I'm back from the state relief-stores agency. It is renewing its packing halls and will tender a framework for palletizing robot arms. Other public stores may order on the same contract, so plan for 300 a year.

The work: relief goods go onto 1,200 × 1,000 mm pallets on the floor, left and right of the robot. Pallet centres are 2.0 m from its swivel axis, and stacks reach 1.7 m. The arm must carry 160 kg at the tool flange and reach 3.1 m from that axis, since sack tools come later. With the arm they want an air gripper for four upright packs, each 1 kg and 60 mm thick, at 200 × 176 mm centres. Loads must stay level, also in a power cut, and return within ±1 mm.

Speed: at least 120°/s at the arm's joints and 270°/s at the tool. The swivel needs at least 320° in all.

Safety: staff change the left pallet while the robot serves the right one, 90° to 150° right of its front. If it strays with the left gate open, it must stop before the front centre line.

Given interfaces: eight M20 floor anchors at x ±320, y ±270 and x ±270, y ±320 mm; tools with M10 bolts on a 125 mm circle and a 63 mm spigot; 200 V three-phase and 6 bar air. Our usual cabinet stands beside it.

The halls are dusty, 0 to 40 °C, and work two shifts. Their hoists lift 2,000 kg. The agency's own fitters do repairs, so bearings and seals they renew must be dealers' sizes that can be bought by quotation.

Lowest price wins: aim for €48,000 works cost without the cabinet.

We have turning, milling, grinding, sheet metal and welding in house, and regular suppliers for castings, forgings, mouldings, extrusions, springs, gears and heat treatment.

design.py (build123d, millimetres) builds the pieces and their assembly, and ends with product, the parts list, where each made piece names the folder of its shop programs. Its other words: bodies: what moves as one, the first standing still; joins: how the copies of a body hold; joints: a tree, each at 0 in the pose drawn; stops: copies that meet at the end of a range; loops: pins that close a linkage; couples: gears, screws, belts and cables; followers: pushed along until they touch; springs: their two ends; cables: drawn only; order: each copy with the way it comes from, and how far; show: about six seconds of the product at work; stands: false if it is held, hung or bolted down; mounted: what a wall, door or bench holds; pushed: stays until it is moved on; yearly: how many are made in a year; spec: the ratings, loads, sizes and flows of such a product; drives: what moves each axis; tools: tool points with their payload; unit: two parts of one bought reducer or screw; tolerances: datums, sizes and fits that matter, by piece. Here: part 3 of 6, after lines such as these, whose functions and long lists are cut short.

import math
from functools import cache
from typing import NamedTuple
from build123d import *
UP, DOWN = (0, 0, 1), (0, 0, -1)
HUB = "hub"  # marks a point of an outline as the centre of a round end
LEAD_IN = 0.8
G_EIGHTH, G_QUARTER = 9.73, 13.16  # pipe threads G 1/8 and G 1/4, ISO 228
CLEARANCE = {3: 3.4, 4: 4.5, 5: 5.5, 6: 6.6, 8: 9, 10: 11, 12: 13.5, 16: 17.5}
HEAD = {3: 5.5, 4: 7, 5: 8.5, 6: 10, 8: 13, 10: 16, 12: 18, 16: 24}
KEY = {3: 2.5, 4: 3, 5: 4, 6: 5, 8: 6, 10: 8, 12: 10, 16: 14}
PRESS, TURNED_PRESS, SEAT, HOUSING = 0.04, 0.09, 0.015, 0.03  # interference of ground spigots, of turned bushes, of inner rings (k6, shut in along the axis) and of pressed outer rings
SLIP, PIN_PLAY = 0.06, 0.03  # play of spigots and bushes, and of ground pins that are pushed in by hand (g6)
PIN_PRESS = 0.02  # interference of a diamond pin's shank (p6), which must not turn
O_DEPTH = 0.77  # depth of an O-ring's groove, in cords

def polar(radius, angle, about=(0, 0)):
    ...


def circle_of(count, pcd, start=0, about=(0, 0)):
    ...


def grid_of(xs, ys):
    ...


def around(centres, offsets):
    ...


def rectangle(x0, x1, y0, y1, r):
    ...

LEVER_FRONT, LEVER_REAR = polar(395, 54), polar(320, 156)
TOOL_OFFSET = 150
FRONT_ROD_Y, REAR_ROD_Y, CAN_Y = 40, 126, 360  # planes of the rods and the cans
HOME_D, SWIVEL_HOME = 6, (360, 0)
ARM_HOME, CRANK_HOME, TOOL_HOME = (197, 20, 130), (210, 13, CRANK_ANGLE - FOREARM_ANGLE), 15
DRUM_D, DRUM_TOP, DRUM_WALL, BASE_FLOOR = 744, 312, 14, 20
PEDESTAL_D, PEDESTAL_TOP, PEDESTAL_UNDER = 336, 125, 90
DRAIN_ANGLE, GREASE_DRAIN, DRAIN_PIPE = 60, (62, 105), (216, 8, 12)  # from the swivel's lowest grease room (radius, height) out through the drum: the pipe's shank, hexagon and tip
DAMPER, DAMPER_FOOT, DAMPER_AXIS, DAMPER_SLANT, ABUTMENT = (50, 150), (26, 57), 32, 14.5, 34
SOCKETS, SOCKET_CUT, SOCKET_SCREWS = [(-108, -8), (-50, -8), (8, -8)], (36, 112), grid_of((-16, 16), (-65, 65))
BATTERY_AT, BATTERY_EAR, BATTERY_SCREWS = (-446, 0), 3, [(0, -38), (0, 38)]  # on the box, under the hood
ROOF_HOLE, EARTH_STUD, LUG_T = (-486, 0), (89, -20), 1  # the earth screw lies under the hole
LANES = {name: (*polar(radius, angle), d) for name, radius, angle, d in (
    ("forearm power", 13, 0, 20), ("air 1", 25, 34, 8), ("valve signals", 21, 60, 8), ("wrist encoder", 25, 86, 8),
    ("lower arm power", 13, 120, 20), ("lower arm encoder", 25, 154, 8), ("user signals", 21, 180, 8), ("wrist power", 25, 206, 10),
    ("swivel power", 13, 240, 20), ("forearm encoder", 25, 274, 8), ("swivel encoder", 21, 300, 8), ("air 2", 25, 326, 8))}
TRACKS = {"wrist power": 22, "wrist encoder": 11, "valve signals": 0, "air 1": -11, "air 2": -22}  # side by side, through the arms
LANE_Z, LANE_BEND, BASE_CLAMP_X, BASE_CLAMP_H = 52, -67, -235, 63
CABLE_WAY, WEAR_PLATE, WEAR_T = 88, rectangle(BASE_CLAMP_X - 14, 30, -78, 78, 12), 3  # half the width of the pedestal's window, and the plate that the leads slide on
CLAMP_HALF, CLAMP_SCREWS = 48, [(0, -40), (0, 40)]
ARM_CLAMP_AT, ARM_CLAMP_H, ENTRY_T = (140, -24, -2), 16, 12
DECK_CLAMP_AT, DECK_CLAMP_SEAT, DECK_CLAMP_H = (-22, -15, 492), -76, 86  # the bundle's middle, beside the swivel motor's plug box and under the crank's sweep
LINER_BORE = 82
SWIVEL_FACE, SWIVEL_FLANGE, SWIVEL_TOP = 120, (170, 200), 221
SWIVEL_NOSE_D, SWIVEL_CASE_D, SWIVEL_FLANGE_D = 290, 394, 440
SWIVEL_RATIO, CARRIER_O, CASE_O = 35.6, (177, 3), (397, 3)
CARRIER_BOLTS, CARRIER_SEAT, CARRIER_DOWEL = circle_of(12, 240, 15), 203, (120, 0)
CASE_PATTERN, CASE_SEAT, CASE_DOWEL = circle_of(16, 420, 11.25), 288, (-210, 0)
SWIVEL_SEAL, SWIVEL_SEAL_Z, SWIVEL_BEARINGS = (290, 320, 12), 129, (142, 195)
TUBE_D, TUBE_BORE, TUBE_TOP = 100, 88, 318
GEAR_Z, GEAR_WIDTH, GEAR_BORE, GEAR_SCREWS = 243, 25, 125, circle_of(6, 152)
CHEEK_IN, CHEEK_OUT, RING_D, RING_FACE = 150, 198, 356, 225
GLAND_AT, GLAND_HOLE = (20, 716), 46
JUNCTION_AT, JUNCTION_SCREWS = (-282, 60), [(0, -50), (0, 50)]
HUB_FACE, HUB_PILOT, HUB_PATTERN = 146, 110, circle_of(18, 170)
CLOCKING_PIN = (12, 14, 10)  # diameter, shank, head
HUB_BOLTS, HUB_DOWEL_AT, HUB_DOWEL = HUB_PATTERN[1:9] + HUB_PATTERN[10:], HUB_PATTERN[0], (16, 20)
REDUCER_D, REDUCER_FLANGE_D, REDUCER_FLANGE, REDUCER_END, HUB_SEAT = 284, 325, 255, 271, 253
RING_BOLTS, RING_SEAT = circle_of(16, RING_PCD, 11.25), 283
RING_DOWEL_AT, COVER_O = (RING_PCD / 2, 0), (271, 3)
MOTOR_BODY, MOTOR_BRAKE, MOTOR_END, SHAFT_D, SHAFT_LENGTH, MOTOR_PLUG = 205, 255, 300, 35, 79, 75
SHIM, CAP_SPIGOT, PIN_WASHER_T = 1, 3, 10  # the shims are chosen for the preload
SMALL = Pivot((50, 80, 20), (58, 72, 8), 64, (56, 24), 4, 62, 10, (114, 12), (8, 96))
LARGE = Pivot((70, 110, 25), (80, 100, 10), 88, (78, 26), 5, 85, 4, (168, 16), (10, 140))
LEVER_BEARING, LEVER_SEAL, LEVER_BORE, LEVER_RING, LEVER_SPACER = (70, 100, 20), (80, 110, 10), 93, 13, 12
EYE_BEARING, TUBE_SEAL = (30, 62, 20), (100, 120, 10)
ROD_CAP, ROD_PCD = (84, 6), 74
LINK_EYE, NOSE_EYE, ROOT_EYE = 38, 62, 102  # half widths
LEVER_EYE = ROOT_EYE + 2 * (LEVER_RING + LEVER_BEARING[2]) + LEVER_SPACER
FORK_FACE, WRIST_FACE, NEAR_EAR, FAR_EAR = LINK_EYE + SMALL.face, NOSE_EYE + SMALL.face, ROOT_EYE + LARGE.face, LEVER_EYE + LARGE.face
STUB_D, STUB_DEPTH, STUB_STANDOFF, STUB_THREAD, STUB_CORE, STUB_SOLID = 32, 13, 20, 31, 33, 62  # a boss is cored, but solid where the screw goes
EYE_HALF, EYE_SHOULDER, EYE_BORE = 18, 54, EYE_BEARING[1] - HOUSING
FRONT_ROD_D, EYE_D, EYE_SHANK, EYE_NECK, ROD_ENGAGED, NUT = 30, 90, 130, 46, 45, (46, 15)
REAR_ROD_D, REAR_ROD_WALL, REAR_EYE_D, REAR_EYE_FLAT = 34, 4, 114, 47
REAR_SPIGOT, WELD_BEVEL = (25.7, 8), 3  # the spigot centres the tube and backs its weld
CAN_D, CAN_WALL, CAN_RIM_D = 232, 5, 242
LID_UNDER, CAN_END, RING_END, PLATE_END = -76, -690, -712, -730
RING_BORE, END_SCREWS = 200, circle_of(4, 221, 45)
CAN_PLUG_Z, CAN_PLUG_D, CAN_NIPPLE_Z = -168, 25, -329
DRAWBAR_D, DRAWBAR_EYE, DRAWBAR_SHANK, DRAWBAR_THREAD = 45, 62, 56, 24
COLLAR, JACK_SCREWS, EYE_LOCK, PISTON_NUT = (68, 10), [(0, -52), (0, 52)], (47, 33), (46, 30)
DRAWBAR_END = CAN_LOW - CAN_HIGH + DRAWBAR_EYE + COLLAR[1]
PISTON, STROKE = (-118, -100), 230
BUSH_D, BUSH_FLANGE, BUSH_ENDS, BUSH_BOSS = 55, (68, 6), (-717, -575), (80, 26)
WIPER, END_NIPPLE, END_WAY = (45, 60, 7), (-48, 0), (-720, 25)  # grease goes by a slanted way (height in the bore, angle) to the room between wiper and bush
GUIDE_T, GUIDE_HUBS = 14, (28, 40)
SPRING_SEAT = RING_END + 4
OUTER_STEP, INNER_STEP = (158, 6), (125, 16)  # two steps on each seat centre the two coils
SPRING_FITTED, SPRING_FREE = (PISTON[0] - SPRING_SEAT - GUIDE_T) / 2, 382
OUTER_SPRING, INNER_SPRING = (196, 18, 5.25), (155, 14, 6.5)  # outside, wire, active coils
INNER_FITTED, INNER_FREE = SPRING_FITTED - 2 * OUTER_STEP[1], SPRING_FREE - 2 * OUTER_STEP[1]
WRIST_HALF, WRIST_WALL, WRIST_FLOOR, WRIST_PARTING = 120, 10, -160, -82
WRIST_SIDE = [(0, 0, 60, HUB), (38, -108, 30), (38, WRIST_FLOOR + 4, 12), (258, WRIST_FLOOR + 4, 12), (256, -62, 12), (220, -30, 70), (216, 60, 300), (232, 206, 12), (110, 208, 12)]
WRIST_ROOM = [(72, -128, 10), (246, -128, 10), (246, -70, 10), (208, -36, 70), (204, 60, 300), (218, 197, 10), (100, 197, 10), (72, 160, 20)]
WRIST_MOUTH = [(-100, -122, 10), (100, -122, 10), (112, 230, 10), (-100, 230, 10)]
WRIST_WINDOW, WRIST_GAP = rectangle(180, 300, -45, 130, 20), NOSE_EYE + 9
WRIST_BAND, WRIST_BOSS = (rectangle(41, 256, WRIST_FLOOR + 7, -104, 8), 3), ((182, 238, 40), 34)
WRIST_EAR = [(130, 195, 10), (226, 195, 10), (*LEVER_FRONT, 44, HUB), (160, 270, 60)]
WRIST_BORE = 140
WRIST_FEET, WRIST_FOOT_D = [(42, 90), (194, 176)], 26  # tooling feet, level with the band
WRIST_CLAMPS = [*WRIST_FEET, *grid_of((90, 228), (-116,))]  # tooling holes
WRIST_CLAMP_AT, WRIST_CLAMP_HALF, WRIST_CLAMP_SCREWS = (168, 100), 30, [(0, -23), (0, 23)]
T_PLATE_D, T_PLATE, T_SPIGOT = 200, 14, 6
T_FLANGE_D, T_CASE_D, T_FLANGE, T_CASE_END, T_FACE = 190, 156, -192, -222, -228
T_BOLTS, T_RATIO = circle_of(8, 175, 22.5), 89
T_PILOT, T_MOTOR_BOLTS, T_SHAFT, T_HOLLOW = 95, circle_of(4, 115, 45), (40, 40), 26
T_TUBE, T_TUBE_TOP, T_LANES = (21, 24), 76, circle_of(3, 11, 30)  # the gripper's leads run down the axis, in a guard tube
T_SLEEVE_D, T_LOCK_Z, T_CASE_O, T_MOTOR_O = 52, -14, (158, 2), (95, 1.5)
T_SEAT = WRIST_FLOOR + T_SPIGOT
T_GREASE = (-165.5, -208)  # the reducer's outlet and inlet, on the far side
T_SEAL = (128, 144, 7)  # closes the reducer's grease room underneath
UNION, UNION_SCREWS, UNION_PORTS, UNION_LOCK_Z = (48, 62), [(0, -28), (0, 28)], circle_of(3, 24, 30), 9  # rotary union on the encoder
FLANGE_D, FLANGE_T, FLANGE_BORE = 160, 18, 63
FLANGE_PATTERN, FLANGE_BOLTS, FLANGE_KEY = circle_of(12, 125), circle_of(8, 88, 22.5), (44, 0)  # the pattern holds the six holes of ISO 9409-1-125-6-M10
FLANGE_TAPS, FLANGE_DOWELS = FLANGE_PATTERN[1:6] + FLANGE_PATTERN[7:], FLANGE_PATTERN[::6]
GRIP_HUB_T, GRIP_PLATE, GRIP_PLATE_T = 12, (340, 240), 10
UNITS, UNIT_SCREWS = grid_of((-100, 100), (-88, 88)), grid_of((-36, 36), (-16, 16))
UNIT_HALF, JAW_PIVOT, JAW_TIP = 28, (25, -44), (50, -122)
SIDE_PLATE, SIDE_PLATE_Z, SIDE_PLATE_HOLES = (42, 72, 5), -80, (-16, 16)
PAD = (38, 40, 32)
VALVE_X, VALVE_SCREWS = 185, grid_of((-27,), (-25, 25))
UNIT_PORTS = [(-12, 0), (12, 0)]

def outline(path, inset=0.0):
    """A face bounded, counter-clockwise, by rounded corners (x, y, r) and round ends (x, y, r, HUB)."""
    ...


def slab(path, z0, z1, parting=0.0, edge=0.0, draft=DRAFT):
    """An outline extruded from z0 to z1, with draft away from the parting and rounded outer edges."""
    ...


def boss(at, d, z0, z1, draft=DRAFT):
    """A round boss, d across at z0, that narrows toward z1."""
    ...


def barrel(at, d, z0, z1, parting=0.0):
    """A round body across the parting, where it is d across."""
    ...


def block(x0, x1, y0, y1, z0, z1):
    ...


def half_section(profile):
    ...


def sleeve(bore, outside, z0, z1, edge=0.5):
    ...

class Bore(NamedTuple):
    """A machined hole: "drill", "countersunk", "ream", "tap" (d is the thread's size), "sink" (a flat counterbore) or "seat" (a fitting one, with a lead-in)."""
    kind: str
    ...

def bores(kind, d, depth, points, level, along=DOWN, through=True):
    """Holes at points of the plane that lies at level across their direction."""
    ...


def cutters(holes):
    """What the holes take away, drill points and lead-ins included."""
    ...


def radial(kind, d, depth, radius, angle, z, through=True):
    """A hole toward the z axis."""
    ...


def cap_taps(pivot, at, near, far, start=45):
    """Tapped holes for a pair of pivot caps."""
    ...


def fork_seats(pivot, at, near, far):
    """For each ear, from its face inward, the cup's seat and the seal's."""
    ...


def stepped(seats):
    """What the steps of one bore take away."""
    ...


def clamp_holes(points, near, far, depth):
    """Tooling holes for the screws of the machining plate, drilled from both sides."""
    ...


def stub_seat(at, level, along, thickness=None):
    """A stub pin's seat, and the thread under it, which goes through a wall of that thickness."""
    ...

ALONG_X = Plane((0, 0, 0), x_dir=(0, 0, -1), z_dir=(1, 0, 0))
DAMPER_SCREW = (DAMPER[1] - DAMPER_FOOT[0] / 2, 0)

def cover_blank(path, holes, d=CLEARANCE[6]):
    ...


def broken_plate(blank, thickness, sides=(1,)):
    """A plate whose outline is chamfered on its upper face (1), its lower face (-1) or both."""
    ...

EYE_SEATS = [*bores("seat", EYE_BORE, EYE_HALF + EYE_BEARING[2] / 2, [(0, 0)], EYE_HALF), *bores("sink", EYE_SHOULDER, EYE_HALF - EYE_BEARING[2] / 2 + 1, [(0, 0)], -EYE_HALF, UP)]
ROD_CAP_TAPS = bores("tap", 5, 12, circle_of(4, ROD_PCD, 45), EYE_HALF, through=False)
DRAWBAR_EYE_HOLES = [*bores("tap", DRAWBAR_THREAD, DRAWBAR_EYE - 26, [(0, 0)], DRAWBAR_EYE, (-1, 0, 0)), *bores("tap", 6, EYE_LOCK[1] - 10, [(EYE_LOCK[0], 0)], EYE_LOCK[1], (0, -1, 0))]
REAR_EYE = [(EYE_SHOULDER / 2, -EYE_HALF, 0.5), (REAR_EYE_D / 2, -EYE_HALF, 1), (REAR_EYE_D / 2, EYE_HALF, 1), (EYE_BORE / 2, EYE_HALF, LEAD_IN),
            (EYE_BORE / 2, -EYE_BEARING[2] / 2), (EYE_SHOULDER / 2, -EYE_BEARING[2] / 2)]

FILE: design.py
def make_rear_eye():
    """The bevelled tube is welded through to the spigot on its flat."""
    with BuildPart() as eye:
        revolve(half_section(REAR_EYE), Axis.Z)
        add([block(REAR_EYE_FLAT, REAR_EYE_D, -50, 50, -30, 30), *cutters(ROD_CAP_TAPS)], mode=Mode.SUBTRACT)
        with BuildSketch(Plane.YZ.offset(REAR_EYE_FLAT)):
            Circle(REAR_SPIGOT[0] / 2)
        extrude(amount=REAR_SPIGOT[1])
    return eye.part


# ---- Wrist

WRIST_PAD = -FRONT_ROD_Y - STUB_STANDOFF
WRIST_EAR_BACK = WRIST_PAD - 42
T_BOLT_POINTS = around([(TOOL_OFFSET, 0)], T_BOLTS)
WRIST_STUB, WRIST_STUB_TAP = stub_seat(LEVER_FRONT, WRIST_PAD, DOWN, WRIST_PAD - WRIST_EAR_BACK)
WRIST_FORK = [[*seats, Bore("sink", (0, 0, side * (WRIST_GAP + 4)), (0, 0, -side), SMALL.lip, 5)] for side, seats in zip((1, -1), fork_seats(SMALL, (0, 0), WRIST_FACE, -WRIST_FACE))]
WRIST_CLAMP_POINTS = [(WRIST_CLAMP_AT[0] + v, WRIST_CLAMP_AT[1]) for _, v in WRIST_CLAMP_SCREWS]
WRIST_HOLES = [*cap_taps(SMALL, (0, 0), WRIST_FACE, -WRIST_FACE, 0), WRIST_STUB_TAP, *bores("drill", CLEARANCE[6], WRIST_WALL, WRIST_CLAMP_POINTS, -WRIST_HALF, UP)]
WRIST_STANDS = WRIST_HALF + WRIST_BAND[1]
WRIST_CLAMP_HOLES = clamp_holes(WRIST_CLAMPS, WRIST_STANDS, -WRIST_STANDS, 2 * WRIST_WALL)
WRIST_SEATS, WRIST_TAPS = bores("seat", WRIST_BORE, 36, [(TOOL_OFFSET, 0)], WRIST_FLOOR, (0, 1, 0)), bores("tap", 8, 21, T_BOLT_POINTS, WRIST_FLOOR, (0, 1, 0), False)
WRIST_SPOT = SMALL.cap[0] + 10


def roof(y, x0, x1, z0, z1, r):
    return Plane.XZ.offset(-y) * outline(rectangle(x0, x1, z0, z1, r))


def wrist_body(stock=0):
    with BuildPart() as body:
        add(slab(WRIST_SIDE, -WRIST_HALF, WRIST_HALF, WRIST_PARTING, 6))
        loft([roof(200, 116, 226, 8 - WRIST_HALF, WRIST_HALF - 8, 10), roof(270, 166, 244, WRIST_EAR_BACK + 2, WRIST_PAD - 6, 10)], ruled=True)
        add([slab(WRIST_BAND[0], *sorted((s * (WRIST_HALF - 6), s * (WRIST_HALF + WRIST_BAND[1]))), s * (WRIST_HALF - 6), 1.5, 8) for s in (-1, 1)])
        add([boss(p, WRIST_FOOT_D, s * (WRIST_HALF - 1), s * WRIST_STANDS, 30) for p in WRIST_FEET for s in (-1, 1)])
        add(Solid.make_cylinder(WRIST_BOSS[1] / 2, 20, Plane(WRIST_BOSS[0], z_dir=(0, -1, 0))))
        add(slab(WRIST_EAR, WRIST_EAR_BACK, WRIST_PAD - 3, WRIST_PARTING, 5))
        add(boss(LEVER_FRONT, 68, WRIST_PAD - 4, WRIST_PAD + stock, 3))
        add(Solid.make_cylinder(T_PLATE_D / 2, 10 + stock, Plane((TOOL_OFFSET, WRIST_FLOOR - stock, 0), z_dir=(0, 1, 0))))
    return body.part


def wrist_room():
    """The motor's room, open to the rear for the forearm and to the front for its plugs."""
    with BuildPart() as room:
        add(slab(WRIST_ROOM, WRIST_WALL - WRIST_HALF, WRIST_HALF - WRIST_WALL, WRIST_PARTING, 5))
        add(slab(WRIST_MOUTH, -WRIST_GAP, WRIST_GAP, -WRIST_GAP))
        add(slab([(-30, 75, 8), (110, 75, 8), (110, 226, 8), (-30, 226, 8)], WRIST_WALL - WRIST_HALF + 1, WRIST_HALF - WRIST_WALL - 1, WRIST_PARTING))
        add(slab(WRIST_WINDOW, -95, 95, WRIST_PARTING, 8))
        loft([roof(190, 122, 210, 14 - WRIST_HALF, WRIST_HALF - 22, 6), roof(244, 162, 218, WRIST_EAR_BACK + 10, -40, 6)], ruled=True)
        add(Solid.make_cylinder(WRIST_BORE / 2 - 3, 70, Plane((TOOL_OFFSET, WRIST_FLOOR - 35, 0), z_dir=(0, 1, 0))))
    return room.part


def make_wrist_housing():
    with BuildPart() as housing:
        add(wrist_body())
        add(wrist_room(), mode=Mode.SUBTRACT)
        add([boss((0, 0), WRIST_SPOT, s * WRIST_FACE, s * (WRIST_HALF + 1), 0) for s in (-1, 1)], mode=Mode.SUBTRACT)
        add([*map(stepped, WRIST_FORK), *cutters([WRIST_STUB])], mode=Mode.SUBTRACT)
        add(cutters(WRIST_SEATS + WRIST_TAPS + WRIST_HOLES + WRIST_CLAMP_HOLES), mode=Mode.SUBTRACT)
    return housing.part

T_GROOVE = (T_PILOT / 2 + 1.4 * T_MOTOR_O[1], T_SEAT - O_DEPTH * T_MOTOR_O[1])
T_MOTOR_PLATE = [(T_PILOT / 2, WRIST_FLOOR - T_PLATE + 4), (T_CASE_D / 2, WRIST_FLOOR - T_PLATE + 4), (T_CASE_D / 2, WRIST_FLOOR - T_PLATE, LEAD_IN),
                 (T_PLATE_D / 2, WRIST_FLOOR - T_PLATE, 1), (T_PLATE_D / 2, WRIST_FLOOR, 1), ((WRIST_BORE - SLIP) / 2, WRIST_FLOOR),
                 ((WRIST_BORE - SLIP) / 2, T_SEAT, LEAD_IN), (T_GROOVE[0], T_SEAT), T_GROOVE, (T_PILOT / 2, T_GROOVE[1], 0.3)]
T_PLATE_HOLES = [*bores("drill", CLEARANCE[8], T_PLATE, T_BOLTS, WRIST_FLOOR), *bores("tap", 6, 9, T_MOTOR_BOLTS, T_SEAT, through=False),
                 *radial("tap", 6, 10, T_PLATE_D / 2, 90, T_GREASE[0], False), *radial("ream", HOME_D, 10, T_PLATE_D / 2, 0, WRIST_FLOOR - T_PLATE / 2, False)]
T_GREASE_WAY = radial("drill", 5, (T_PLATE_D - T_PILOT) / 2 + 1, T_PLATE_D / 2, 90, T_GREASE[0])
TOOL_FLANGE = [(25, FLANGE_T, LEAD_IN), (25, 8), (FLANGE_BORE / 2, 8), (FLANGE_BORE / 2, 0, LEAD_IN), (FLANGE_D / 2, 0, 1), (FLANGE_D / 2, FLANGE_T, 1)]
FLANGE_TAP_HOLES = bores("tap", 10, FLANGE_T, FLANGE_TAPS, 0, UP)
FLANGE_BOLT_HOLES = bores("drill", CLEARANCE[10], FLANGE_T, FLANGE_BOLTS, 0, UP)
FLANGE_PINS = bores("ream", 8, 8, [FLANGE_KEY], FLANGE_T, through=False) + radial("ream", HOME_D, 8, FLANGE_D / 2, TOOL_HOME, FLANGE_T / 2, False)
FLANGE_HOLES = [*bores("sink", 18, 11, FLANGE_BOLTS, 0, UP), *bores("ream", 10, 9, FLANGE_DOWELS, 0, UP, False)]


def make_wrist_motor_plate():
    with BuildPart() as plate:
        revolve(half_section(T_MOTOR_PLATE), Axis.Z)
        for holes in (T_GREASE_WAY, T_PLATE_HOLES):
            add(cutters(holes), mode=Mode.SUBTRACT)
    return plate.part


def make_tool_flange():
    with BuildPart() as flange:
        revolve(half_section(TOOL_FLANGE), Axis.Z)
        add(cutters(FLANGE_BOLT_HOLES + FLANGE_HOLES + FLANGE_TAP_HOLES + FLANGE_PINS), mode=Mode.SUBTRACT)
    return flange.part


# ---- Pins, spacers and caps

def pin_profile(pivot, far_eye, near_eye):
    """Slides through eye and cones; it ends 1 short of the far cone's back, so that the washers clamp."""
    r, far, near = (pivot.bearing[0] - PIN_PLAY) / 2, 1 - far_eye - pivot.outer, near_eye + pivot.outer
    return [(0, far), (r, far, 2), (r, near, 2), (0, near)]


def pin_taps(profile):
    return bores("tap", 12, 26, [(0, 0)], profile[-1][1], through=False) + bores("tap", 12, 26, [(0, 0)], profile[0][1], UP, False)


def spacer_profile(pivot):
    """The seal's track, and a nose that clears the bearing's cage."""
    bore, track, (nose, length) = pivot.bearing[0] / 2 + 0.05, pivot.seal[0] / 2, pivot.spacer
    return [(bore, 0, 0.5), (track, 0, 0.5), (track, length - pivot.cage - 2), (nose / 2, length - pivot.cage), (nose / 2, length, 0.3), (bore, length, 0.5)]


def washer_profile(outside, thickness):
    """Countersunk for ISO 10642 M12."""
    return [(CLEARANCE[12] / 2, 0), (outside / 2, 0, 0.5), (outside / 2, thickness, 1), (CLEARANCE[12], thickness), (CLEARANCE[12] / 2, thickness - CLEARANCE[12] / 2)]


def cap_profile(pivot, edge, crown):
    """Centred in the cup's seat, and hollow over the pin's washer."""
    (d, t), spigot, recess, roof = pivot.cap, (pivot.bearing[1] - HOUSING - SLIP) / 2, pivot.washer / 2 + 4, PIN_WASHER_T - pivot.sunk + 3
    top = [(crown + 2, t), (crown, t + 2), (0, t + 2)] if crown else [(0, t)]
    return [(0, roof), (recess, roof), (recess, -CAP_SPIGOT), (spigot, -CAP_SPIGOT, LEAD_IN), (spigot, 0), (d / 2, 0, 0.5), (d / 2, t, edge), *top]


def cap_holes(pivot):
    (size, pcd), t = pivot.screws, pivot.cap[1]
    points, floor = circle_of(4, pcd, 45), t - NIPPLE_SUNK
    return [*bores("drill", CLEARANCE[size], t, points, t), *bores("sink", HEAD[size] + 1, size, points, t),
            *bores("sink", 14, NIPPLE_SUNK, [NIPPLE_AT], t), *bores("tap", 6, floor - PIN_WASHER_T + pivot.sunk - 3, [NIPPLE_AT], floor)]


NIPPLE_AT, NIPPLE_SUNK = (0, 31), 1  # every cap has one, flush to clear the rear rod; the seals' lips face the air, so that old grease is pushed out under them
LINK_PIN, WRIST_PIN, ELBOW_PIN = pin_profile(SMALL, LINK_EYE, LINK_EYE), pin_profile(SMALL, NOSE_EYE, NOSE_EYE), pin_profile(LARGE, LEVER_EYE, ROOT_EYE)
PIVOT_SLEEVE, ELBOW_SLEEVE = spacer_profile(SMALL), spacer_profile(LARGE)
PIVOT_WASHER, ELBOW_WASHER = washer_profile(SMALL.washer, PIN_WASHER_T), washer_profile(LARGE.washer, PIN_WASHER_T)
PIVOT_CAP_PROFILE, PIVOT_CAP_HOLES = cap_profile(SMALL, 1.5, 21), cap_holes(SMALL)
ELBOW_CAP_PROFILE, ELBOW_CAP_HOLES = cap_profile(LARGE, 4, 0), cap_holes(LARGE)
LEVER_SLEEVE = sleeve(LEVER_BEARING[0] + 0.1, LEVER_SEAL[0], 0, LEVER_RING, LEAD_IN)
# Faced to measure for the lever's preload; its collar keeps it in line until the pin is in
LEVER_MIDDLE = [(LEVER_SLEEVE[0][0], -LEVER_SPACER / 2, LEAD_IN), (38, -LEVER_SPACER / 2, 0.3), (38, -2), (LEVER_BORE / 2 - 1.5, -2, 0.5),
                (LEVER_BORE / 2 - 1.5, 2, 0.5), (38, 2), (38, LEVER_SPACER / 2, 0.3), (LEVER_SLEEVE[0][0], LEVER_SPACER / 2, LEAD_IN)]
EYE_RING = EYE_BEARING[2] / 2
ROD_CAP_PROFILE = [(0, 3), (EYE_SHOULDER / 2, 3), (EYE_SHOULDER / 2, EYE_RING - EYE_HALF), ((EYE_BORE - SLIP) / 2, EYE_RING - EYE_HALF, LEAD_IN),
                   ((EYE_BORE - SLIP) / 2, 0), (ROD_CAP[0] / 2, 0, 0.5), (ROD_CAP[0] / 2, ROD_CAP[1], 0.5), (24, ROD_CAP[1]), (20, ROD_CAP[1] + 3), (0, ROD_CAP[1] + 3)]
ROD_CAP_HOLES = bores("drill", CLEARANCE[5], ROD_CAP[1], circle_of(4, ROD_PCD, 45), ROD_CAP[1])
# One M12 screw runs through washer, bearing and pin into the casting. Its 45 kN hold the collar shut to 390 N m; a balancer asks 230
STUB_ENDS = (1 - STUB_STANDOFF - STUB_DEPTH, EYE_RING - 0.5)
STUB_PIN = [(CLEARANCE[12] / 2, STUB_ENDS[0]), ((STUB_D + PRESS) / 2, STUB_ENDS[0], 1), ((STUB_D + PRESS) / 2, -STUB_STANDOFF), (23, -STUB_STANDOFF, 0.5),
            (23, -EYE_RING, 3), ((EYE_BEARING[0] + SEAT) / 2, -EYE_RING), ((EYE_BEARING[0] + SEAT) / 2, STUB_ENDS[1], 1), (CLEARANCE[12] / 2, STUB_ENDS[1])]
WASHER_T = 9
END_WASHER = washer_profile(38, WASHER_T)


def turned(profile, holes=()):
    with BuildPart() as piece:
        revolve(half_section(profile), Axis.Z)
        if holes:
            add(cutters(holes), mode=Mode.SUBTRACT)
    return piece.part


def make_link_pin():
    return turned(LINK_PIN, pin_taps(LINK_PIN))


def make_wrist_pin():
    return turned(WRIST_PIN, pin_taps(WRIST_PIN))


def make_elbow_pin():
    return turned(ELBOW_PIN, pin_taps(ELBOW_PIN))


def make_pivot_spacer():
    return turned(PIVOT_SLEEVE)


def make_elbow_spacer():
    return turned(ELBOW_SLEEVE)


def make_lever_sleeve():
    return turned(LEVER_SLEEVE)


def make_lever_spacer():
    return turned(LEVER_MIDDLE)


def make_pivot_washer():
    return turned(PIVOT_WASHER)


def make_elbow_washer():
    return turned(ELBOW_WASHER)


def make_pivot_cap():
    return turned(PIVOT_CAP_PROFILE, PIVOT_CAP_HOLES)


def make_elbow_cap():
    return turned(ELBOW_CAP_PROFILE, ELBOW_CAP_HOLES)


def make_rod_cap():
    return turned(ROD_CAP_PROFILE, ROD_CAP_HOLES)


def make_stub_pin():
    return turned(STUB_PIN)


def make_end_washer():
    return turned(END_WASHER)


# ---- Balancer

def spring_steps(z, way):
    """The steps of a spring seat at z, from the outer one's foot to the inner one's edge."""
    (outer, low), (inner, high) = OUTER_STEP, INNER_STEP
    return [(outer / 2, z), (outer / 2, z + way * low, 1), (inner / 2, z + way * low), (inner / 2, z + way * high, 2)]


CAN_BORE, STEP_H = CAN_D - 2 * CAN_WALL, INNER_STEP[1]
BUSH_SEAT, PISTON_HUB = SPRING_SEAT + BUSH_BOSS[1], PISTON[0] - STEP_H
CAN_HOLES = radial("drill", CAN_PLUG_D, CAN_WALL + 3, CAN_D / 2, -90, CAN_PLUG_Z) + radial("tap", 6, CAN_WALL + 0.5, CAN_D / 2, -90, CAN_NIPPLE_Z)
CAN_RING = [(RING_BORE / 2, RING_END, LEAD_IN), (CAN_RIM_D / 2, RING_END, 1), (CAN_RIM_D / 2, CAN_END, 0.5), (CAN_BORE / 2 - 0.3, CAN_END),
            (CAN_BORE / 2 - 0.3, CAN_END + 6, 1), (RING_BORE / 2, CAN_END + 6, 3)]
CAN_RING_HOLES = bores("tap", 10, 16, END_SCREWS, RING_END, UP, False)
END_PLATE = [(WIPER[1] / 2, PLATE_END, LEAD_IN), (CAN_RIM_D / 2, PLATE_END, 2), (CAN_RIM_D / 2, RING_END, 1), (RING_BORE / 2 - 0.1, RING_END),
             (RING_BORE / 2 - 0.1, SPRING_SEAT, LEAD_IN), *spring_steps(SPRING_SEAT, 1), (BUSH_BOSS[0] / 2, SPRING_SEAT + STEP_H), (BUSH_BOSS[0] / 2, BUSH_SEAT, 1),
             (BUSH_D / 2, BUSH_SEAT, LEAD_IN), (BUSH_D / 2, PLATE_END + WIPER[2], 0.3), (WIPER[1] / 2, PLATE_END + WIPER[2])]
END_GREASE_WAY = [*bores("drill", 5, 22, [END_NIPPLE], PLATE_END, UP, False),
                  Bore("drill", (-BUSH_D / 2, 0, END_WAY[0]), (polar(-1, END_WAY[1])[0], 0, polar(1, END_WAY[1])[1]), 4, 22, False)]
END_PLATE_HOLES = [*bores("drill", CLEARANCE[10], RING_END - PLATE_END, END_SCREWS, RING_END), *bores("tap", 6, 10, [END_NIPPLE], PLATE_END, UP, False),
                   *bores("drill", 6, SPRING_SEAT + STEP_H - PLATE_END, [(48, 0)], SPRING_SEAT + STEP_H)]  # the last is a vent
BUSH_BORE = DRAWBAR_D + 0.05 + TURNED_PRESS  # pressing closes it
ROD_BUSH = [(BUSH_BORE / 2, BUSH_ENDS[0], LEAD_IN), ((BUSH_D + TURNED_PRESS) / 2, BUSH_ENDS[0], LEAD_IN), ((BUSH_D + TURNED_PRESS) / 2, BUSH_SEAT), (BUSH_FLANGE[0] / 2, BUSH_SEAT),
            (BUSH_FLANGE[0] / 2, BUSH_SEAT + BUSH_FLANGE[1], 0.5), (BUSH_D / 2, BUSH_SEAT + BUSH_FLANGE[1]), (BUSH_D / 2, BUSH_ENDS[1], 0.5), (BUSH_BORE / 2, BUSH_ENDS[1], LEAD_IN)]
COLLAR_Z = DRAWBAR_END - COLLAR[1]
COLLAR_HOLES = bores("tap", 10, COLLAR[1], JACK_SCREWS, COLLAR[1])
DRAWBAR_TIPS, RELIEF = (COLLAR_Z - 29, PISTON[1] + PISTON_NUT[1] + 4), (DRAWBAR_THREAD - 3, 4)
DRAWBAR = [(0, DRAWBAR_TIPS[0]), (DRAWBAR_THREAD / 2, DRAWBAR_TIPS[0], 1.5), (DRAWBAR_THREAD / 2, DRAWBAR_END), (DRAWBAR_D / 2, DRAWBAR_END, 1), (DRAWBAR_D / 2, PISTON_HUB, 1),
           (15, PISTON_HUB), (15, DRAWBAR_TIPS[1], 1.5), (0, DRAWBAR_TIPS[1])]
PISTON_PROFILE = [(15.05, PISTON_HUB, 1), *spring_steps(PISTON[0], -1)[::-1], *sleeve(30.1, RING_BORE - 2, *PISTON, 1)[1:]]
GUIDE_Z = SPRING_SEAT + SPRING_FITTED
SPRING_GUIDE = [(DRAWBAR_D / 2 + 0.1, -GUIDE_HUBS[0], 1), (30, -GUIDE_HUBS[0], 1), (33, -STEP_H), *spring_steps(0, -1)[::-1],
                (RING_BORE / 2 - 1, 0, 2), (RING_BORE / 2 - 1, GUIDE_T, 2), *spring_steps(GUIDE_T, 1), (33, GUIDE_T + STEP_H),
                (30, GUIDE_T + GUIDE_HUBS[1], 1), (DRAWBAR_D / 2 + 0.1, GUIDE_T + GUIDE_HUBS[1], 1)]
LID_SPIGOT = LID_UNDER - 7


def lid_body(stock=0):
    with BuildPart() as body:
        revolve(ALONG_X * half_section([(0, LID_SPIGOT), (CAN_BORE / 2 - 0.6, LID_SPIGOT, 2), (CAN_BORE / 2 - 0.6, LID_UNDER), (CAN_RIM_D / 2, LID_UNDER),
                                        (CAN_RIM_D / 2, LID_UNDER + 11, 2), (58, -45), (0, -43)]), Axis.X)
        add(slab([(-56, -54, 6), (0, 0, 52, HUB), (-56, 54, 6)], 2 - EYE_HALF, EYE_HALF - 2, 0, 3))
        add([boss((0, 0), 78, s * (EYE_HALF - 3), s * (EYE_HALF + stock), 10) for s in (-1, 1)])
    return body.part


def lid_room():
    return ALONG_X * Solid.revolve(half_section([(0, LID_SPIGOT - 1), (101, LID_SPIGOT - 1), (101, LID_UNDER + 4, 3), (52, -57), (0, -56)]), 360, Axis.Z)


def make_can_lid():
    with BuildPart() as lid:
        add(lid_body())
        add(lid_room(), mode=Mode.SUBTRACT)
        for holes in (EYE_SEATS[:1], EYE_SEATS[1:]):
            add(cutters(holes), mode=Mode.SUBTRACT)
    return lid.part


def make_can_tube():
    with BuildPart() as tube:
        with BuildSketch(Plane.XY.offset(CAN_END)):
            Circle(CAN_D / 2)
            Circle(CAN_BORE / 2, mode=Mode.SUBTRACT)
        extrude(amount=LID_UNDER - CAN_END)
        add(cutters(CAN_HOLES), mode=Mode.SUBTRACT)
    return tube.part


def make_can_ring():
    return turned(CAN_RING, CAN_RING_HOLES)


def make_end_plate():
    with BuildPart() as plate:
        revolve(half_section(END_PLATE), Axis.Z)
        for holes in (END_GREASE_WAY[:1], END_GREASE_WAY[1:], END_PLATE_HOLES):
            add(cutters(holes), mode=Mode.SUBTRACT)
    return plate.part


def make_rod_bush():
    return turned(ROD_BUSH)


def make_drawbar():
    with BuildPart() as bar:
        revolve(half_section(DRAWBAR), Axis.Z)
        revolve(half_section([(RELIEF[0] / 2, COLLAR_Z - RELIEF[1]), (16, COLLAR_Z - RELIEF[1]), (16, COLLAR_Z), (RELIEF[0] / 2, COLLAR_Z)]), Axis.Z, mode=Mode.SUBTRACT)
    return bar.part


def drawbar_eye_casting(stock=0):
    """The ring runs out into a flat shank, with no neck."""
    end, half = DRAWBAR_EYE + 2, DRAWBAR_SHANK / 2
    with BuildPart() as eye:
        add(barrel((0, 0), EYE_D, -EYE_HALF - stock, EYE_HALF + stock))
        add(slab([(0, 0, EYE_D / 2 - 2, HUB), (end, -half, 4), (end, half, 4)], 1 - EYE_HALF, EYE_HALF - 1, 0, 2))
    return eye.part


def make_drawbar_eye():
    with BuildPart() as eye:
        add(drawbar_eye_casting())
        split(bisect_by=Plane.YZ.offset(DRAWBAR_EYE), keep=Keep.BOTTOM)
        for holes in (EYE_SEATS[:1], EYE_SEATS[1:], DRAWBAR_EYE_HOLES):
            add(cutters(holes), mode=Mode.SUBTRACT)
    return eye.part


def stop_collar_blank():
    """Holds the springs while the balancer is off the robot. Its two screws jack it 3 mm off the end plate, to the pins' distance, and are backed off once it hangs."""
    return cover_blank([(*JACK_SCREWS[0], 14, HUB), (0, 0, COLLAR[0] / 2, HUB), (*JACK_SCREWS[1], 14, HUB), (0, 0, COLLAR[0] / 2, HUB)], [(0, 0)], DRAWBAR_THREAD + 0.3)


def make_stop_collar():
    with BuildPart() as collar:
        extrude(stop_collar_blank(), amount=COLLAR[1])
        add(cutters(COLLAR_HOLES), mode=Mode.SUBTRACT)
    return collar.part


def make_piston():
    return turned(PISTON_PROFILE)


def make_spring_guide():
    return turned(SPRING_GUIDE)


def coil_envelope(outside, wire, length):
    return [(outside / 2 - wire, 0), (outside / 2, 0), (outside / 2, length), (outside / 2 - wire, length)]


def make_outer_spring():
    return turned(coil_envelope(*OUTER_SPRING[:2], SPRING_FITTED))


def make_inner_spring():
    return turned(coil_envelope(*INNER_SPRING[:2], INNER_FITTED))


# ---- Gripper

GRIP_BOLTS = FLANGE_PATTERN[1::2]
GRIP_HUB = [(20, -GRIP_HUB_T, 1), (FLANGE_D / 2 - 5, -GRIP_HUB_T, 1), (FLANGE_D / 2 - 5, 0, 1), ((FLANGE_BORE - SLIP) / 2, 0), ((FLANGE_BORE - SLIP) / 2, 6, LEAD_IN), (20, 6, 1)]
GRIP_HUB_HOLES = bores("drill", CLEARANCE[10], GRIP_HUB_T, GRIP_BOLTS, 0) + bores("ream", 10, GRIP_HUB_T, FLANGE_DOWELS[:1], 0)
VALVE_POINTS = [(s * (VALVE_X + u), v) for s in (1, -1) for u, v in VALVE_SCREWS]
GRIP_PLATE_HOLES = bores("drill", CLEARANCE[6], GRIP_PLATE_T, around(UNITS, UNIT_SCREWS) + VALVE_POINTS, GRIP_PLATE_T)
PAD_HOLES = bores("drill", CLEARANCE[8], PAD[2], [(0, 0)], PAD[2]) + bores("sink", 14, 16, [(0, 0)], PAD[2])


def make_gripper_hub():
    return turned(GRIP_HUB, GRIP_HUB_HOLES)


def gripper_plate_blank():
    with BuildSketch() as blank:
        RectangleRounded(*GRIP_PLATE, 34)
        for points, d in ((GRIP_BOLTS, CLEARANCE[10]), (around(UNITS, UNIT_PORTS), 12), ([(0, 0)], 40)):
            with Locations(points):
                Circle(d / 2, mode=Mode.SUBTRACT)
    return blank.sketch


def make_gripper_plate():
    with BuildPart() as plate:
        add(broken_plate(gripper_plate_blank(), GRIP_PLATE_T, (1, -1)))
        add(cutters(GRIP_PLATE_HOLES), mode=Mode.SUBTRACT)
    return plate.part


def guard_plate_blank():
    return cover_blank(rectangle(-SIDE_PLATE[0] / 2, SIDE_PLATE[0] / 2, -SIDE_PLATE[1] / 2, SIDE_PLATE[1] / 2, 3), grid_of((0,), SIDE_PLATE_HOLES), CLEARANCE[8])


def make_guard_plate():
    with BuildPart() as plate:
        extrude(guard_plate_blank(), amount=SIDE_PLATE[2])
    return plate.part


def make_finger_pad():
    with BuildPart() as pad:
        with BuildSketch():
            RectangleRounded(*PAD[:2], 6)
        extrude(amount=PAD[2])
        add(cutters(PAD_HOLES), mode=Mode.SUBTRACT)
    return pad.part


# ---- Bought parts, to their catalogue sizes

def cap_screw(d, length):
    with BuildPart() as screw:
        revolve(half_section([(0, -length), (d / 2, -length, min(0.6, 0.12 * d)), (d / 2, 0), (HEAD[d] / 2, 0), (HEAD[d] / 2, d, 0.09 * d), (0, d)]), Axis.Z)
        with BuildSketch(Plane.XY.offset(d)):
            RegularPolygon(KEY[d] / 2, 6, major_radius=False)
        extrude(amount=-0.55 * d, mode=Mode.SUBTRACT)
    return screw.part


def button_screw(length):
    with BuildPart() as screw:
        revolve(half_section([(0, -length), (3, -length, 0.6), (3, 0), (5.25, 0), (5.25, 0.5), (4.75, 1.3), (3.6, 2.5), (2.4, 3.3), (0, 3.3)]), Axis.Z)
        with BuildSketch(Plane.XY.offset(3.3)):
            RegularPolygon(2, 6, major_radius=False)
        extrude(amount=-2, mode=Mode.SUBTRACT)
    return screw.part


def countersunk_screw(d, length):
    with BuildPart() as screw:
        revolve(half_section([(0, -length), (d / 2, -length, d / 12), (d / 2, -0.62 * d), (1.12 * d, 0), (0, 0)]), Axis.Z)
        with BuildSketch():
            RegularPolygon(d / 3, 6, major_radius=False)
        extrude(amount=-0.36 * d, mode=Mode.SUBTRACT)
    return screw.part


def hexagon_part(across, height, shank=None, bore=0, tip=None):
    """A hexagon on z = 0, with a shank (d, length) under it, a bore, or a tip (d, length) over it."""
    with BuildPart() as part:
        with BuildSketch():
            RegularPolygon(across / 2, 6, major_radius=False)
        extrude(amount=height)
        if shank:
            add(boss((0, 0), shank[0], 0, -shank[1], 0))
        if tip:
            add(boss((0, 0), tip[0], height, height + tip[1], 0))
        if bore:
            add(boss((0, 0), bore, -100, 100, 0), mode=Mode.SUBTRACT)
    return part.part


def plain_pin(d, z0, z1, edge=1):
    return turned([(0, z0), (d / 2, z0, edge), (d / 2, z1, edge), (0, z1)])


def diamond_pin(d, shank, head):
    """Its round shank is pressed in under z = 0. Its head is relieved to two lands that look along y, so it holds that way only."""
    tight, r = (d + PIN_PRESS) / 2, (d - PIN_PLAY) / 2
    with BuildPart() as pin:
        add(turned([(0, -shank), (tight, -shank, 1), (tight, 0), (r, 0), (r, head, 1), (0, head)]))
        with BuildSketch():
            Circle(d)
            Polygon((0.4 * d, 0), (0, 0.7 * d), (-0.4 * d, 0), (0, -0.7 * d), mode=Mode.SUBTRACT)
        extrude(amount=head, mode=Mode.SUBTRACT)
    return pin.part


def eye_bolt(d, shank, collar, outside, inside):
    """DIN 580."""
    with BuildPart() as bolt:
        revolve(half_section([(0, -shank), (d / 2, -shank, 1), (d / 2, 0), (collar / 2, 0), (collar / 2, 4), (collar / 4, collar / 3), (0, collar / 3)]), Axis.Z)
        with Locations(Location((0, 0, outside / 2 + 1), (90, 0, 0))):
            Torus((outside + inside) / 4, (outside - inside) / 4)
    return bolt.part


def o_ring(bore, cord):
    with BuildPart() as ring:
        Torus((bore + cord) / 2, cord / 2)
    return ring.part


def o_groove(ring, z, way):
    """The corners, from the inside outward, of a groove in a face at z that looks that way."""
    inner, outer, floor = ring[0] / 2 - 0.15 * ring[1], ring[0] / 2 + 1.2 * ring[1], z - way * O_DEPTH * ring[1]
    return [(inner, z), (inner, floor), (outer, floor), (outer, z)]


def flat_ring(bore, outside, thickness):
    return turned([(bore / 2, 0), (outside / 2, 0), (outside / 2, thickness), (bore / 2, thickness)])


def lip_seal(shaft, bore, width):
    return turned([(shaft / 2 - 0.3, width - 2), (shaft / 2 + 1.5, 0), (bore / 2 + 0.1, 0, 0.5), (bore / 2 + 0.1, width, 0.5), (bore / 2 - 2, width), (bore / 2 - 2, 2.5),
                   (shaft / 2 + 3.5, 2.5), (shaft / 2 + 2.5, width - 1), (shaft / 2 + 0.5, width - 1)])


def taper_cone(d, outside, width):
    """The inner ring with its rollers; its back face is z = 0."""
    r = lambda share: d / 2 + share * (outside - d) / 2
    return turned([(r(0), 0, 1), (r(0.5), 0), (r(0.5), 0.2 * width), (r(0.86), 0.22 * width), (r(0.66), 0.96 * width), (r(0.3), 0.92 * width), (r(0.3), width), (r(0), width, 1)])


def taper_cup(d, outside, width):
    r = lambda share: d / 2 + share * (outside - d) / 2
    return turned([(r(0.86) + 0.05, 0.22 * width), (r(1), 0.22 * width, 0.5), (r(1), width, 1), (r(0.65) + 0.05, width)])


def spherical_inner(d, outside, width):
    """The inner ring with its rollers, about its middle."""
    r, half = lambda share: d / 2 + share * (outside - d) / 2, width / 2
    side = [(r(0), half, 1), (r(0.28), half), (r(0.28), half - 1), (r(0.64), half - 1), (r(0.78) - 0.1, half / 5)]
    return turned([(p[0], -p[1], *p[2:]) for p in side] + side[::-1])


def spherical_outer(d, outside, width):
    r, half = lambda share: d / 2 + share * (outside - d) / 2, width / 2
    return turned([(r(0.64), -half), (r(1), -half, 1), (r(1), half, 1), (r(0.64), half), (r(0.78), half / 5), (r(0.78), -half / 5)])


SWIVEL_CASE_HOLES = bores("tap", 12, SWIVEL_FLANGE[1] - SWIVEL_FLANGE[0], CASE_PATTERN, SWIVEL_FLANGE[1])
SLEEVE_HOLES = bores("tap", 8, 17, GEAR_SCREWS, GEAR_Z)
T_OUTPUT_HOLES = bores("tap", 10, 18, FLANGE_BOLTS, T_FACE, UP, False) + bores("ream", 8, 9, [FLANGE_KEY], T_FACE, UP, False)
T_INLET = radial("tap", 6, 23, (T_CASE_D - SLIP) / 2, 90, T_GREASE[1])


def swivel_case():
    r = (SWIVEL_CASE_D - SLIP) / 2
    return turned([(160, 128), (r, 128, 1), (r, SWIVEL_FLANGE[0]), (SWIVEL_FLANGE_D / 2, SWIVEL_FLANGE[0], 1), (SWIVEL_FLANGE_D / 2, SWIVEL_FLANGE[1], 1),
                   *o_groove(CASE_O, SWIVEL_FLANGE[1], 1)[::-1], (r, SWIVEL_FLANGE[1]), (r, SWIVEL_TOP, 1), (160, SWIVEL_TOP), (160, 195), (146, 195), (146, 162), (160, 162)],
                  SWIVEL_CASE_HOLES + bores("ream", 12, 11, [CASE_DOWEL], SWIVEL_FLANGE[1], through=False))


def swivel_carrier():
    r = (SWIVEL_NOSE_D - SLIP) / 2
    return turned([(69, SWIVEL_FACE), *o_groove(CARRIER_O, SWIVEL_FACE, -1), (r, SWIVEL_FACE, 1), (r, SWIVEL_BEARINGS[0]), (137.9, SWIVEL_BEARINGS[0]), (137.9, 215), (r, 215), (r, SWIVEL_TOP),
                   (76, SWIVEL_TOP), (76, 175), (69, 175), (69, 160), (76, 160), (76, 140), (69, 140)],
                  bores("drill", CLEARANCE[16], 110, CARRIER_BOLTS, SWIVEL_TOP) + bores("sink", 26, SWIVEL_TOP - CARRIER_SEAT, CARRIER_BOLTS, SWIVEL_TOP)
                  + bores("ream", 12, 11, [CARRIER_DOWEL], SWIVEL_FACE, UP, False))


def swivel_sleeve():
    r = (GEAR_BORE - SLIP) / 2
    return turned([(55, 140.1), (75.9, 140.1), (75.9, 159.9), (68, 159.9), (68, 175.1), (75.9, 175.1), (75.9, 205), (68, 205), (68, GEAR_Z - 17), (88, GEAR_Z - 17), (88, GEAR_Z),
                   (r, GEAR_Z), (r, GEAR_Z + 6, 1), (55, GEAR_Z + 6)], SLEEVE_HOLES)


def shoulder_case():
    r, rim = (REDUCER_D - SLIP) / 2, (REDUCER_FLANGE_D - SLIP) / 2
    return turned([(130, 152), (r, 152, 1), (r, RING_FACE), (rim, RING_FACE, 1), (rim, REDUCER_FLANGE, 2), *o_groove(COVER_O, REDUCER_FLANGE, 1)[::-1],
                   (130, REDUCER_FLANGE), (130, 230), (118, 230), (118, 186), (130, 186)],
                  bores("drill", CLEARANCE[12], REDUCER_FLANGE - RING_FACE, RING_BOLTS, REDUCER_FLANGE) + bores("ream", CLOCKING_PIN[0], CLOCKING_PIN[2] + 2, [RING_DOWEL_AT], RING_FACE, UP, False))


def shoulder_carrier():
    r = (HUB_PILOT - SLIP) / 2
    return turned([(0, HUB_FACE - 8), (r, HUB_FACE - 8, 1), (r, HUB_FACE), (122.5, HUB_FACE, 1), (122.5, 166), (107.9, 166), (107.9, 250), (122.5, 250), (122.5, REDUCER_END, 1),
                   (28.5, REDUCER_END, 1), (28.5, 180), (0, 180)],
                  bores("drill", CLEARANCE[16], REDUCER_END - HUB_FACE, HUB_BOLTS, REDUCER_END) + bores("sink", 26, REDUCER_END - HUB_SEAT, HUB_BOLTS, REDUCER_END)
                  + bores("ream", *HUB_DOWEL, [HUB_DOWEL_AT], HUB_FACE, UP, False))


def input_gear(shaft, length, outside, key_width, key_top, screw):
    """Keyed on the motor's shaft and drawn against its end; the teeth are not drawn."""
    with BuildPart() as gear:
        revolve(half_section([(shaft / 2, -8, 0.5), (outside / 2, -8), (outside / 2, -length - 4, 2), (shaft / 2, -length - 4), (shaft / 2, -length * 1.4, 1),
                              (CLEARANCE[screw] / 2, -length * 1.4), (CLEARANCE[screw] / 2, -length), (shaft / 2, -length)]), Axis.Z)
        add(block(0, key_top, -key_width / 2, key_width / 2, 3 - length, 0), mode=Mode.SUBTRACT)
    return gear.part


def wrist_case():
    r, top, seal, seal_top = (T_CASE_D - SLIP) / 2, WRIST_FLOOR - T_PLATE, T_SEAL[1] / 2, T_CASE_END + T_SEAL[2]
    return turned([(64, seal_top), (seal, seal_top), (seal, T_CASE_END), (r, T_CASE_END, 1), (r, T_FLANGE), (T_FLANGE_D / 2, T_FLANGE, 1), (T_FLANGE_D / 2, top, 1), *o_groove(T_CASE_O, top, 1)[::-1],
                   (r, top), (r, top + 3, 1), (64, top + 3), (64, -183), (56, -186), (56, -209), (64, -212)], bores("drill", CLEARANCE[8], top - T_FLANGE, T_BOLTS, top) + T_INLET)


T_LOCK_HOLES = bores("tap", 5, 8, [(0, T_LOCK_Z)], -T_SLEEVE_D / 2, (1, 0, 0))


def wrist_sleeve():
    """The reducer's hollow input, keyed on the motor's shaft against its shoulder."""
    with BuildPart() as piece:
        revolve(half_section(sleeve(T_SHAFT[0], T_SLEEVE_D, -T_SHAFT[1] - 4, -7)), Axis.Z)
        add([block(0, T_SHAFT[0] / 2 + 2.8, -T_KEY[0] / 2, T_KEY[0] / 2, 3 - T_SHAFT[1], 0), *cutters(T_LOCK_HOLES)], mode=Mode.SUBTRACT)
    return piece.part


def wrist_carrier():
    bore, tube = T_TUBE[0] / 2, T_TUBE[1] / 2
    return turned([(bore, T_FACE - 6, 2), (25 - SLIP / 2, T_FACE - 6, 1), (25 - SLIP / 2, T_FACE), (63.9, T_FACE, 1), (63.9, -212.1), (55.9, -209.1), (55.9, -185.9), (63.9, -182.9), (63.9, -173),
                   (T_SLEEVE_D / 2 + 1.5, -173), (T_SLEEVE_D / 2 + 1.5, -201), (tube, -201), (tube, T_TUBE_TOP, 0.5), (bore, T_TUBE_TOP, 0.5)], T_OUTPUT_HOLES)


def motor_stator(square, pilot, flange, pcd, screw, body, core, journal):
    """Flange on z = 0, shaft toward -z, plug box on -y."""
    across = min(square - 4, pcd - HEAD[screw] - 5)
    with BuildPart() as stator:
        with BuildSketch():
            Rectangle(square, square)
            chamfer(vertices(), square / 12)
            with Locations(circle_of(4, pcd, 45)):
                Circle(CLEARANCE[screw] / 2, mode=Mode.SUBTRACT)
        extrude(amount=flange)
        with BuildSketch(Plane.XY.offset(flange)):
            RegularPolygon(across / 2, 8, major_radius=False, rotation=22.5)
        extrude(amount=body - flange)
        add(boss((0, 0), pilot - SLIP, 0, -6, 0))
        box = square / 5.5
        if square > 100:
            add([block(-box, box, -across / 2 - 46, 2 - across / 2, body - 60, body - 2), boss((0, -across / 2 - 25), 36, body - 60, body - MOTOR_PLUG, 0)])
        else:
            add(block(-box, box, -across / 2 - 14, 2 - across / 2, body - 40, body - 2))
        add([boss((0, 0), core + 2, flange + 4, body - 12, 0), boss((0, 0), journal + 0.1, -7, body + 1, 0)], mode=Mode.SUBTRACT)
    return stator.part


def motor_rotor(shaft, length, flange, body, core, journal, tail, end, key, holes=(), bore=0):
    with BuildPart() as rotor:
        revolve(half_section([(bore / 2, -length), (shaft / 2, -length, 1), (shaft / 2, -7), (journal / 2, -7), (journal / 2, flange + 4.1), (core / 2, flange + 4.1), (core / 2, body - 12.1),
                              (journal / 2, body - 12.1), (journal / 2, body - 1), (tail / 2, body - 1), (tail / 2, end - 16), (bore / 2, end - 16)]), Axis.Z)
        add([parallel_key(shaft, *key), *cutters(holes)], mode=Mode.SUBTRACT)
    return rotor.part


def parallel_key(shaft, width, height, length, middle):
    """DIN 6885 A, where it lies in the shaft."""
    with BuildPart() as key:
        with BuildSketch(Plane.YZ.offset(shaft / 2 - 0.625 * height)):
            with Locations((0, middle)):
                SlotOverall(length, width, rotation=90)
        extrude(amount=height)
    return key.part


def motor_brake(d, tail, z0, z1):
    return turned([(tail / 2 + 0.1, z0), (d / 2, z0), (d / 2, z1, d / 25), (tail / 2 + 0.1, z1)])


def motor_encoder(d, tail, z0, z1, bore=0, holes=()):
    with BuildPart() as encoder:
        revolve(half_section([(tail / 2 + 0.1, z0), (d / 2, z0), (d / 2, z1, d / 16), (d / 3, z1), (d / 3, z1 - 2), (bore / 2, z1 - 2), (bore / 2, z1 - 14), (tail / 2 + 0.1, z1 - 14)]), Axis.Z)
        add(Solid.make_cylinder(d / 9, d / 4, Plane((0, 3 - d / 2, (z0 + z1) / 2), z_dir=(0, -1, 0))))
        if holes:
            add(cutters(holes), mode=Mode.SUBTRACT)
    return encoder.part


T_KEY, T_BODY, T_BRAKE, T_END = (6, 6, 25, -23), 140, 178, 214
MAIN_CORE, MAIN_JOURNAL, MAIN_TAIL, T_CORE, T_JOURNAL, T_TAIL = 102, 40, 24, 62, 45, 34
ROTOR_HOLES = bores("tap", 10, 26, [(0, 0)], -SHAFT_LENGTH, UP, False)


ENCODER_HOLES, UNION_LOCK = bores("tap", 4, 8, UNION_SCREWS, T_END, through=False), radial("tap", 5, 6, 18, 0, UNION_LOCK_Z)

def union_stator():
    """Takes two air lines and the valves' signals at its top; a window lets a key reach the rotor's set screw."""
    r, height = UNION[0] / 2, UNION[1]
    return turned([(19, 0), (r + 9, 0), (r + 9, 4), (r, 4), (r, height, 2), (0, height), (0, height - 6), (10.05, height - 6), (10.05, 23), (19, 23)],
                  bores("drill", CLEARANCE[4], 4, UNION_SCREWS, 4) + radial("drill", 8, 7, r, 0, UNION_LOCK_Z))


def union_rotor():
    """Its maker pots two hoses and a cable into it; these flying leads are fed down the guard tube as the reducer goes on."""
    bore, floor = (T_TUBE[1] + SLIP) / 2, T_TUBE_TOP - T_SEAT - T_END
    return turned([(bore, 1, 1), (18, 1), (18, 22.9), (10, 22.9), (10, UNION[1] - 6.1), (0, UNION[1] - 6.1), (0, floor), (bore, floor)], UNION_LOCK)


def heavy_duty_socket():
    """Size 24B bulkhead housing with its insert and two locking levers."""
    with BuildPart() as socket:
        with BuildSketch():
            RectangleRounded(44, 140, 4)
            with Locations(SOCKET_SCREWS):
                Circle(CLEARANCE[4] / 2, mode=Mode.SUBTRACT)
        extrude(amount=4)
        with BuildSketch():
            RectangleRounded(43, 119, 4)
        extrude(amount=27)
        add(block(-17.5, 17.5, -54, 54, -20, 0))
        add([block(-25, 25, *sorted((s * 42, s * 50)), 10, 36) for s in (-1, 1)])
        add(block(-17, 17, -55, 55, 12, 40), mode=Mode.SUBTRACT)
    return socket.part


def battery_pack():
    """Its keyed socket looks to the rear, in reach once the hood is off."""
    with BuildPart() as pack:
        extrude(cover_blank(rectangle(-9, 9, -43, 43, 3), BATTERY_SCREWS, CLEARANCE[4]), amount=BATTERY_EAR)
        add([block(-9, 9, -30, 30, BATTERY_EAR, 20), block(-17, -9, -14, -2, 10, 18)])
    return pack.part


def ring_lug():
    with BuildPart() as lug:
        extrude(cover_blank([(0, 0, 6, HUB), (12, -3, 1), (12, 3, 1)], [(0, 0)]), amount=LUG_T)
        add(block(9, 20, -3, 3, 0, 6))
    return lug.part


def cable_clamp(height, holes, screw_hole=CLEARANCE[6], half=CLAMP_HALF, screws=CLAMP_SCREWS):
    """Holds leads (y, z, diameter) that run along x."""
    with BuildPart() as clamp:
        extrude(cover_blank(rectangle(-12, 12, -half, half, 3), screws, screw_hole), amount=height)
        add([Solid.make_cylinder(d / 2, 26, Plane((-13, y, z), z_dir=(1, 0, 0))) for y, z, d in holes], mode=Mode.SUBTRACT)
    return clamp.part


def base_clamp():
    return cable_clamp(BASE_CLAMP_H, [(y, LANE_Z - x - BASE_FLOOR - WEAR_T, d) for x, y, d in LANES.values()])


def arm_clamp(screw_hole):
    return cable_clamp(ARM_CLAMP_H, [(y, ARM_CLAMP_H / 2, LANES[name][2]) for name, y in TRACKS.items()], screw_hole)


def deck_clamp():
    return cable_clamp(DECK_CLAMP_H, [(y, DECK_CLAMP_AT[0] + x - DECK_CLAMP_SEAT, d) for x, y, d in LANES.values()], 6)


def wrist_clamp():
    return cable_clamp(ARM_CLAMP_H, [(y, ARM_CLAMP_H / 2, 8) for y in (-11, 0, 11)], 6, WRIST_CLAMP_HALF, WRIST_CLAMP_SCREWS)


def crash_damper():
    """A urethane nose on a steel tube that folds up at an even force, on a foot; it is replaced after a crash."""
    d, length = DAMPER
    with BuildPart() as damper:
        revolve(Pos(0, 0, DAMPER_AXIS) * Location(ALONG_X) * half_section([(0, 0), (d / 2, 0, 4), (d / 2, length - 1), (0, length - 1)]), Axis((0, 0, DAMPER_AXIS), (1, 0, 0)))
        add(block(length - DAMPER_FOOT[0], length, -d / 2 - 0.5, d / 2 + 0.5, 0, DAMPER_FOOT[1] + 1))
        add(cutters(bores("drill", CLEARANCE[8], DAMPER_FOOT[1] + 2, [DAMPER_SCREW], DAMPER_FOOT[1] + 1)), mode=Mode.SUBTRACT)
    return damper.part


def stop_buffer(d, height):
    return turned([(0, -20), (5, -20, 0.6), (5, 0), (d / 2, 0), (d / 2, height, 3), (0, height)])


DRAIN_CAP_HOLES = bores("tap", G_QUARTER, DRAIN_PIPE[2] - 2, [(0, 0)], 0, UP)


def drain_cap():
    with BuildPart() as cap:
        add(hexagon_part(17, DRAIN_PIPE[2] + 2))
        add(cutters(DRAIN_CAP_HOLES), mode=Mode.SUBTRACT)
    return cap.part


def tube_liner():
    bore, r = LINER_BORE / 2, TUBE_BORE / 2 + 0.3
    return turned([(bore, PEDESTAL_UNDER + 8), (r - 1.3, PEDESTAL_UNDER - 1, 0.5), (r, PEDESTAL_UNDER - 1), (r, TUBE_TOP), (TUBE_D / 2 - 2, TUBE_TOP), (TUBE_D / 2 - 2, TUBE_TOP + 3, 1), (bore, TUBE_TOP + 3, 2)])


def blanking_plug(hole, depth, head, height):
    return turned([(0, -depth), (hole / 2, -depth, 1), (hole / 2, 0), (head / 2, 0), (head / 2, height, 2), (0, height)])


def entry_frame():
    with BuildPart() as frame:
        extrude(cover_blank(rectangle(-20, 20, -CLAMP_HALF, CLAMP_HALF, 6), CLAMP_SCREWS), amount=ENTRY_T)
        add([boss((0, y), LANES[name][2], -1, ENTRY_T + 1, 0) for name, y in TRACKS.items()], mode=Mode.SUBTRACT)
    return frame.part


GROMMET_HOLES = [(8, 20), (-12, 8)]


def cheek_grommet():
    with BuildPart() as grommet:
        with BuildSketch():
            RectangleRounded(52, 52, 14)
        extrude(amount=26)
        add(boss((0, 0), GLAND_HOLE + 0.8, 0, -20, 0))
        add([boss((u, 0), d, -21, 27, 0) for u, d in GROMMET_HOLES], mode=Mode.SUBTRACT)
    return grommet.part


JUNCTION_HOLES = bores("tap", 6, 14, JUNCTION_SCREWS, 0, UP, False)


def junction_box():
    with BuildPart() as box:
        with BuildSketch():
            RectangleRounded(56, 124, 8)
        extrude(amount=30)
        fillet(box.edges().group_by(Axis.Z)[-1], 5)
        add(cutters(JUNCTION_HOLES), mode=Mode.SUBTRACT)
    return box.part


UNIT_HOLES = bores("tap", 6, 15, UNIT_SCREWS, 0) + bores("tap", 8, 10, [(0, SIDE_PLATE_Z + v) for v in SIDE_PLATE_HOLES], -UNIT_HALF, (0, 1, 0))
JAW_HOLES = bores("tap", 8, 18, [(JAW_TIP[0], 0)], JAW_TIP[1], UP, False)
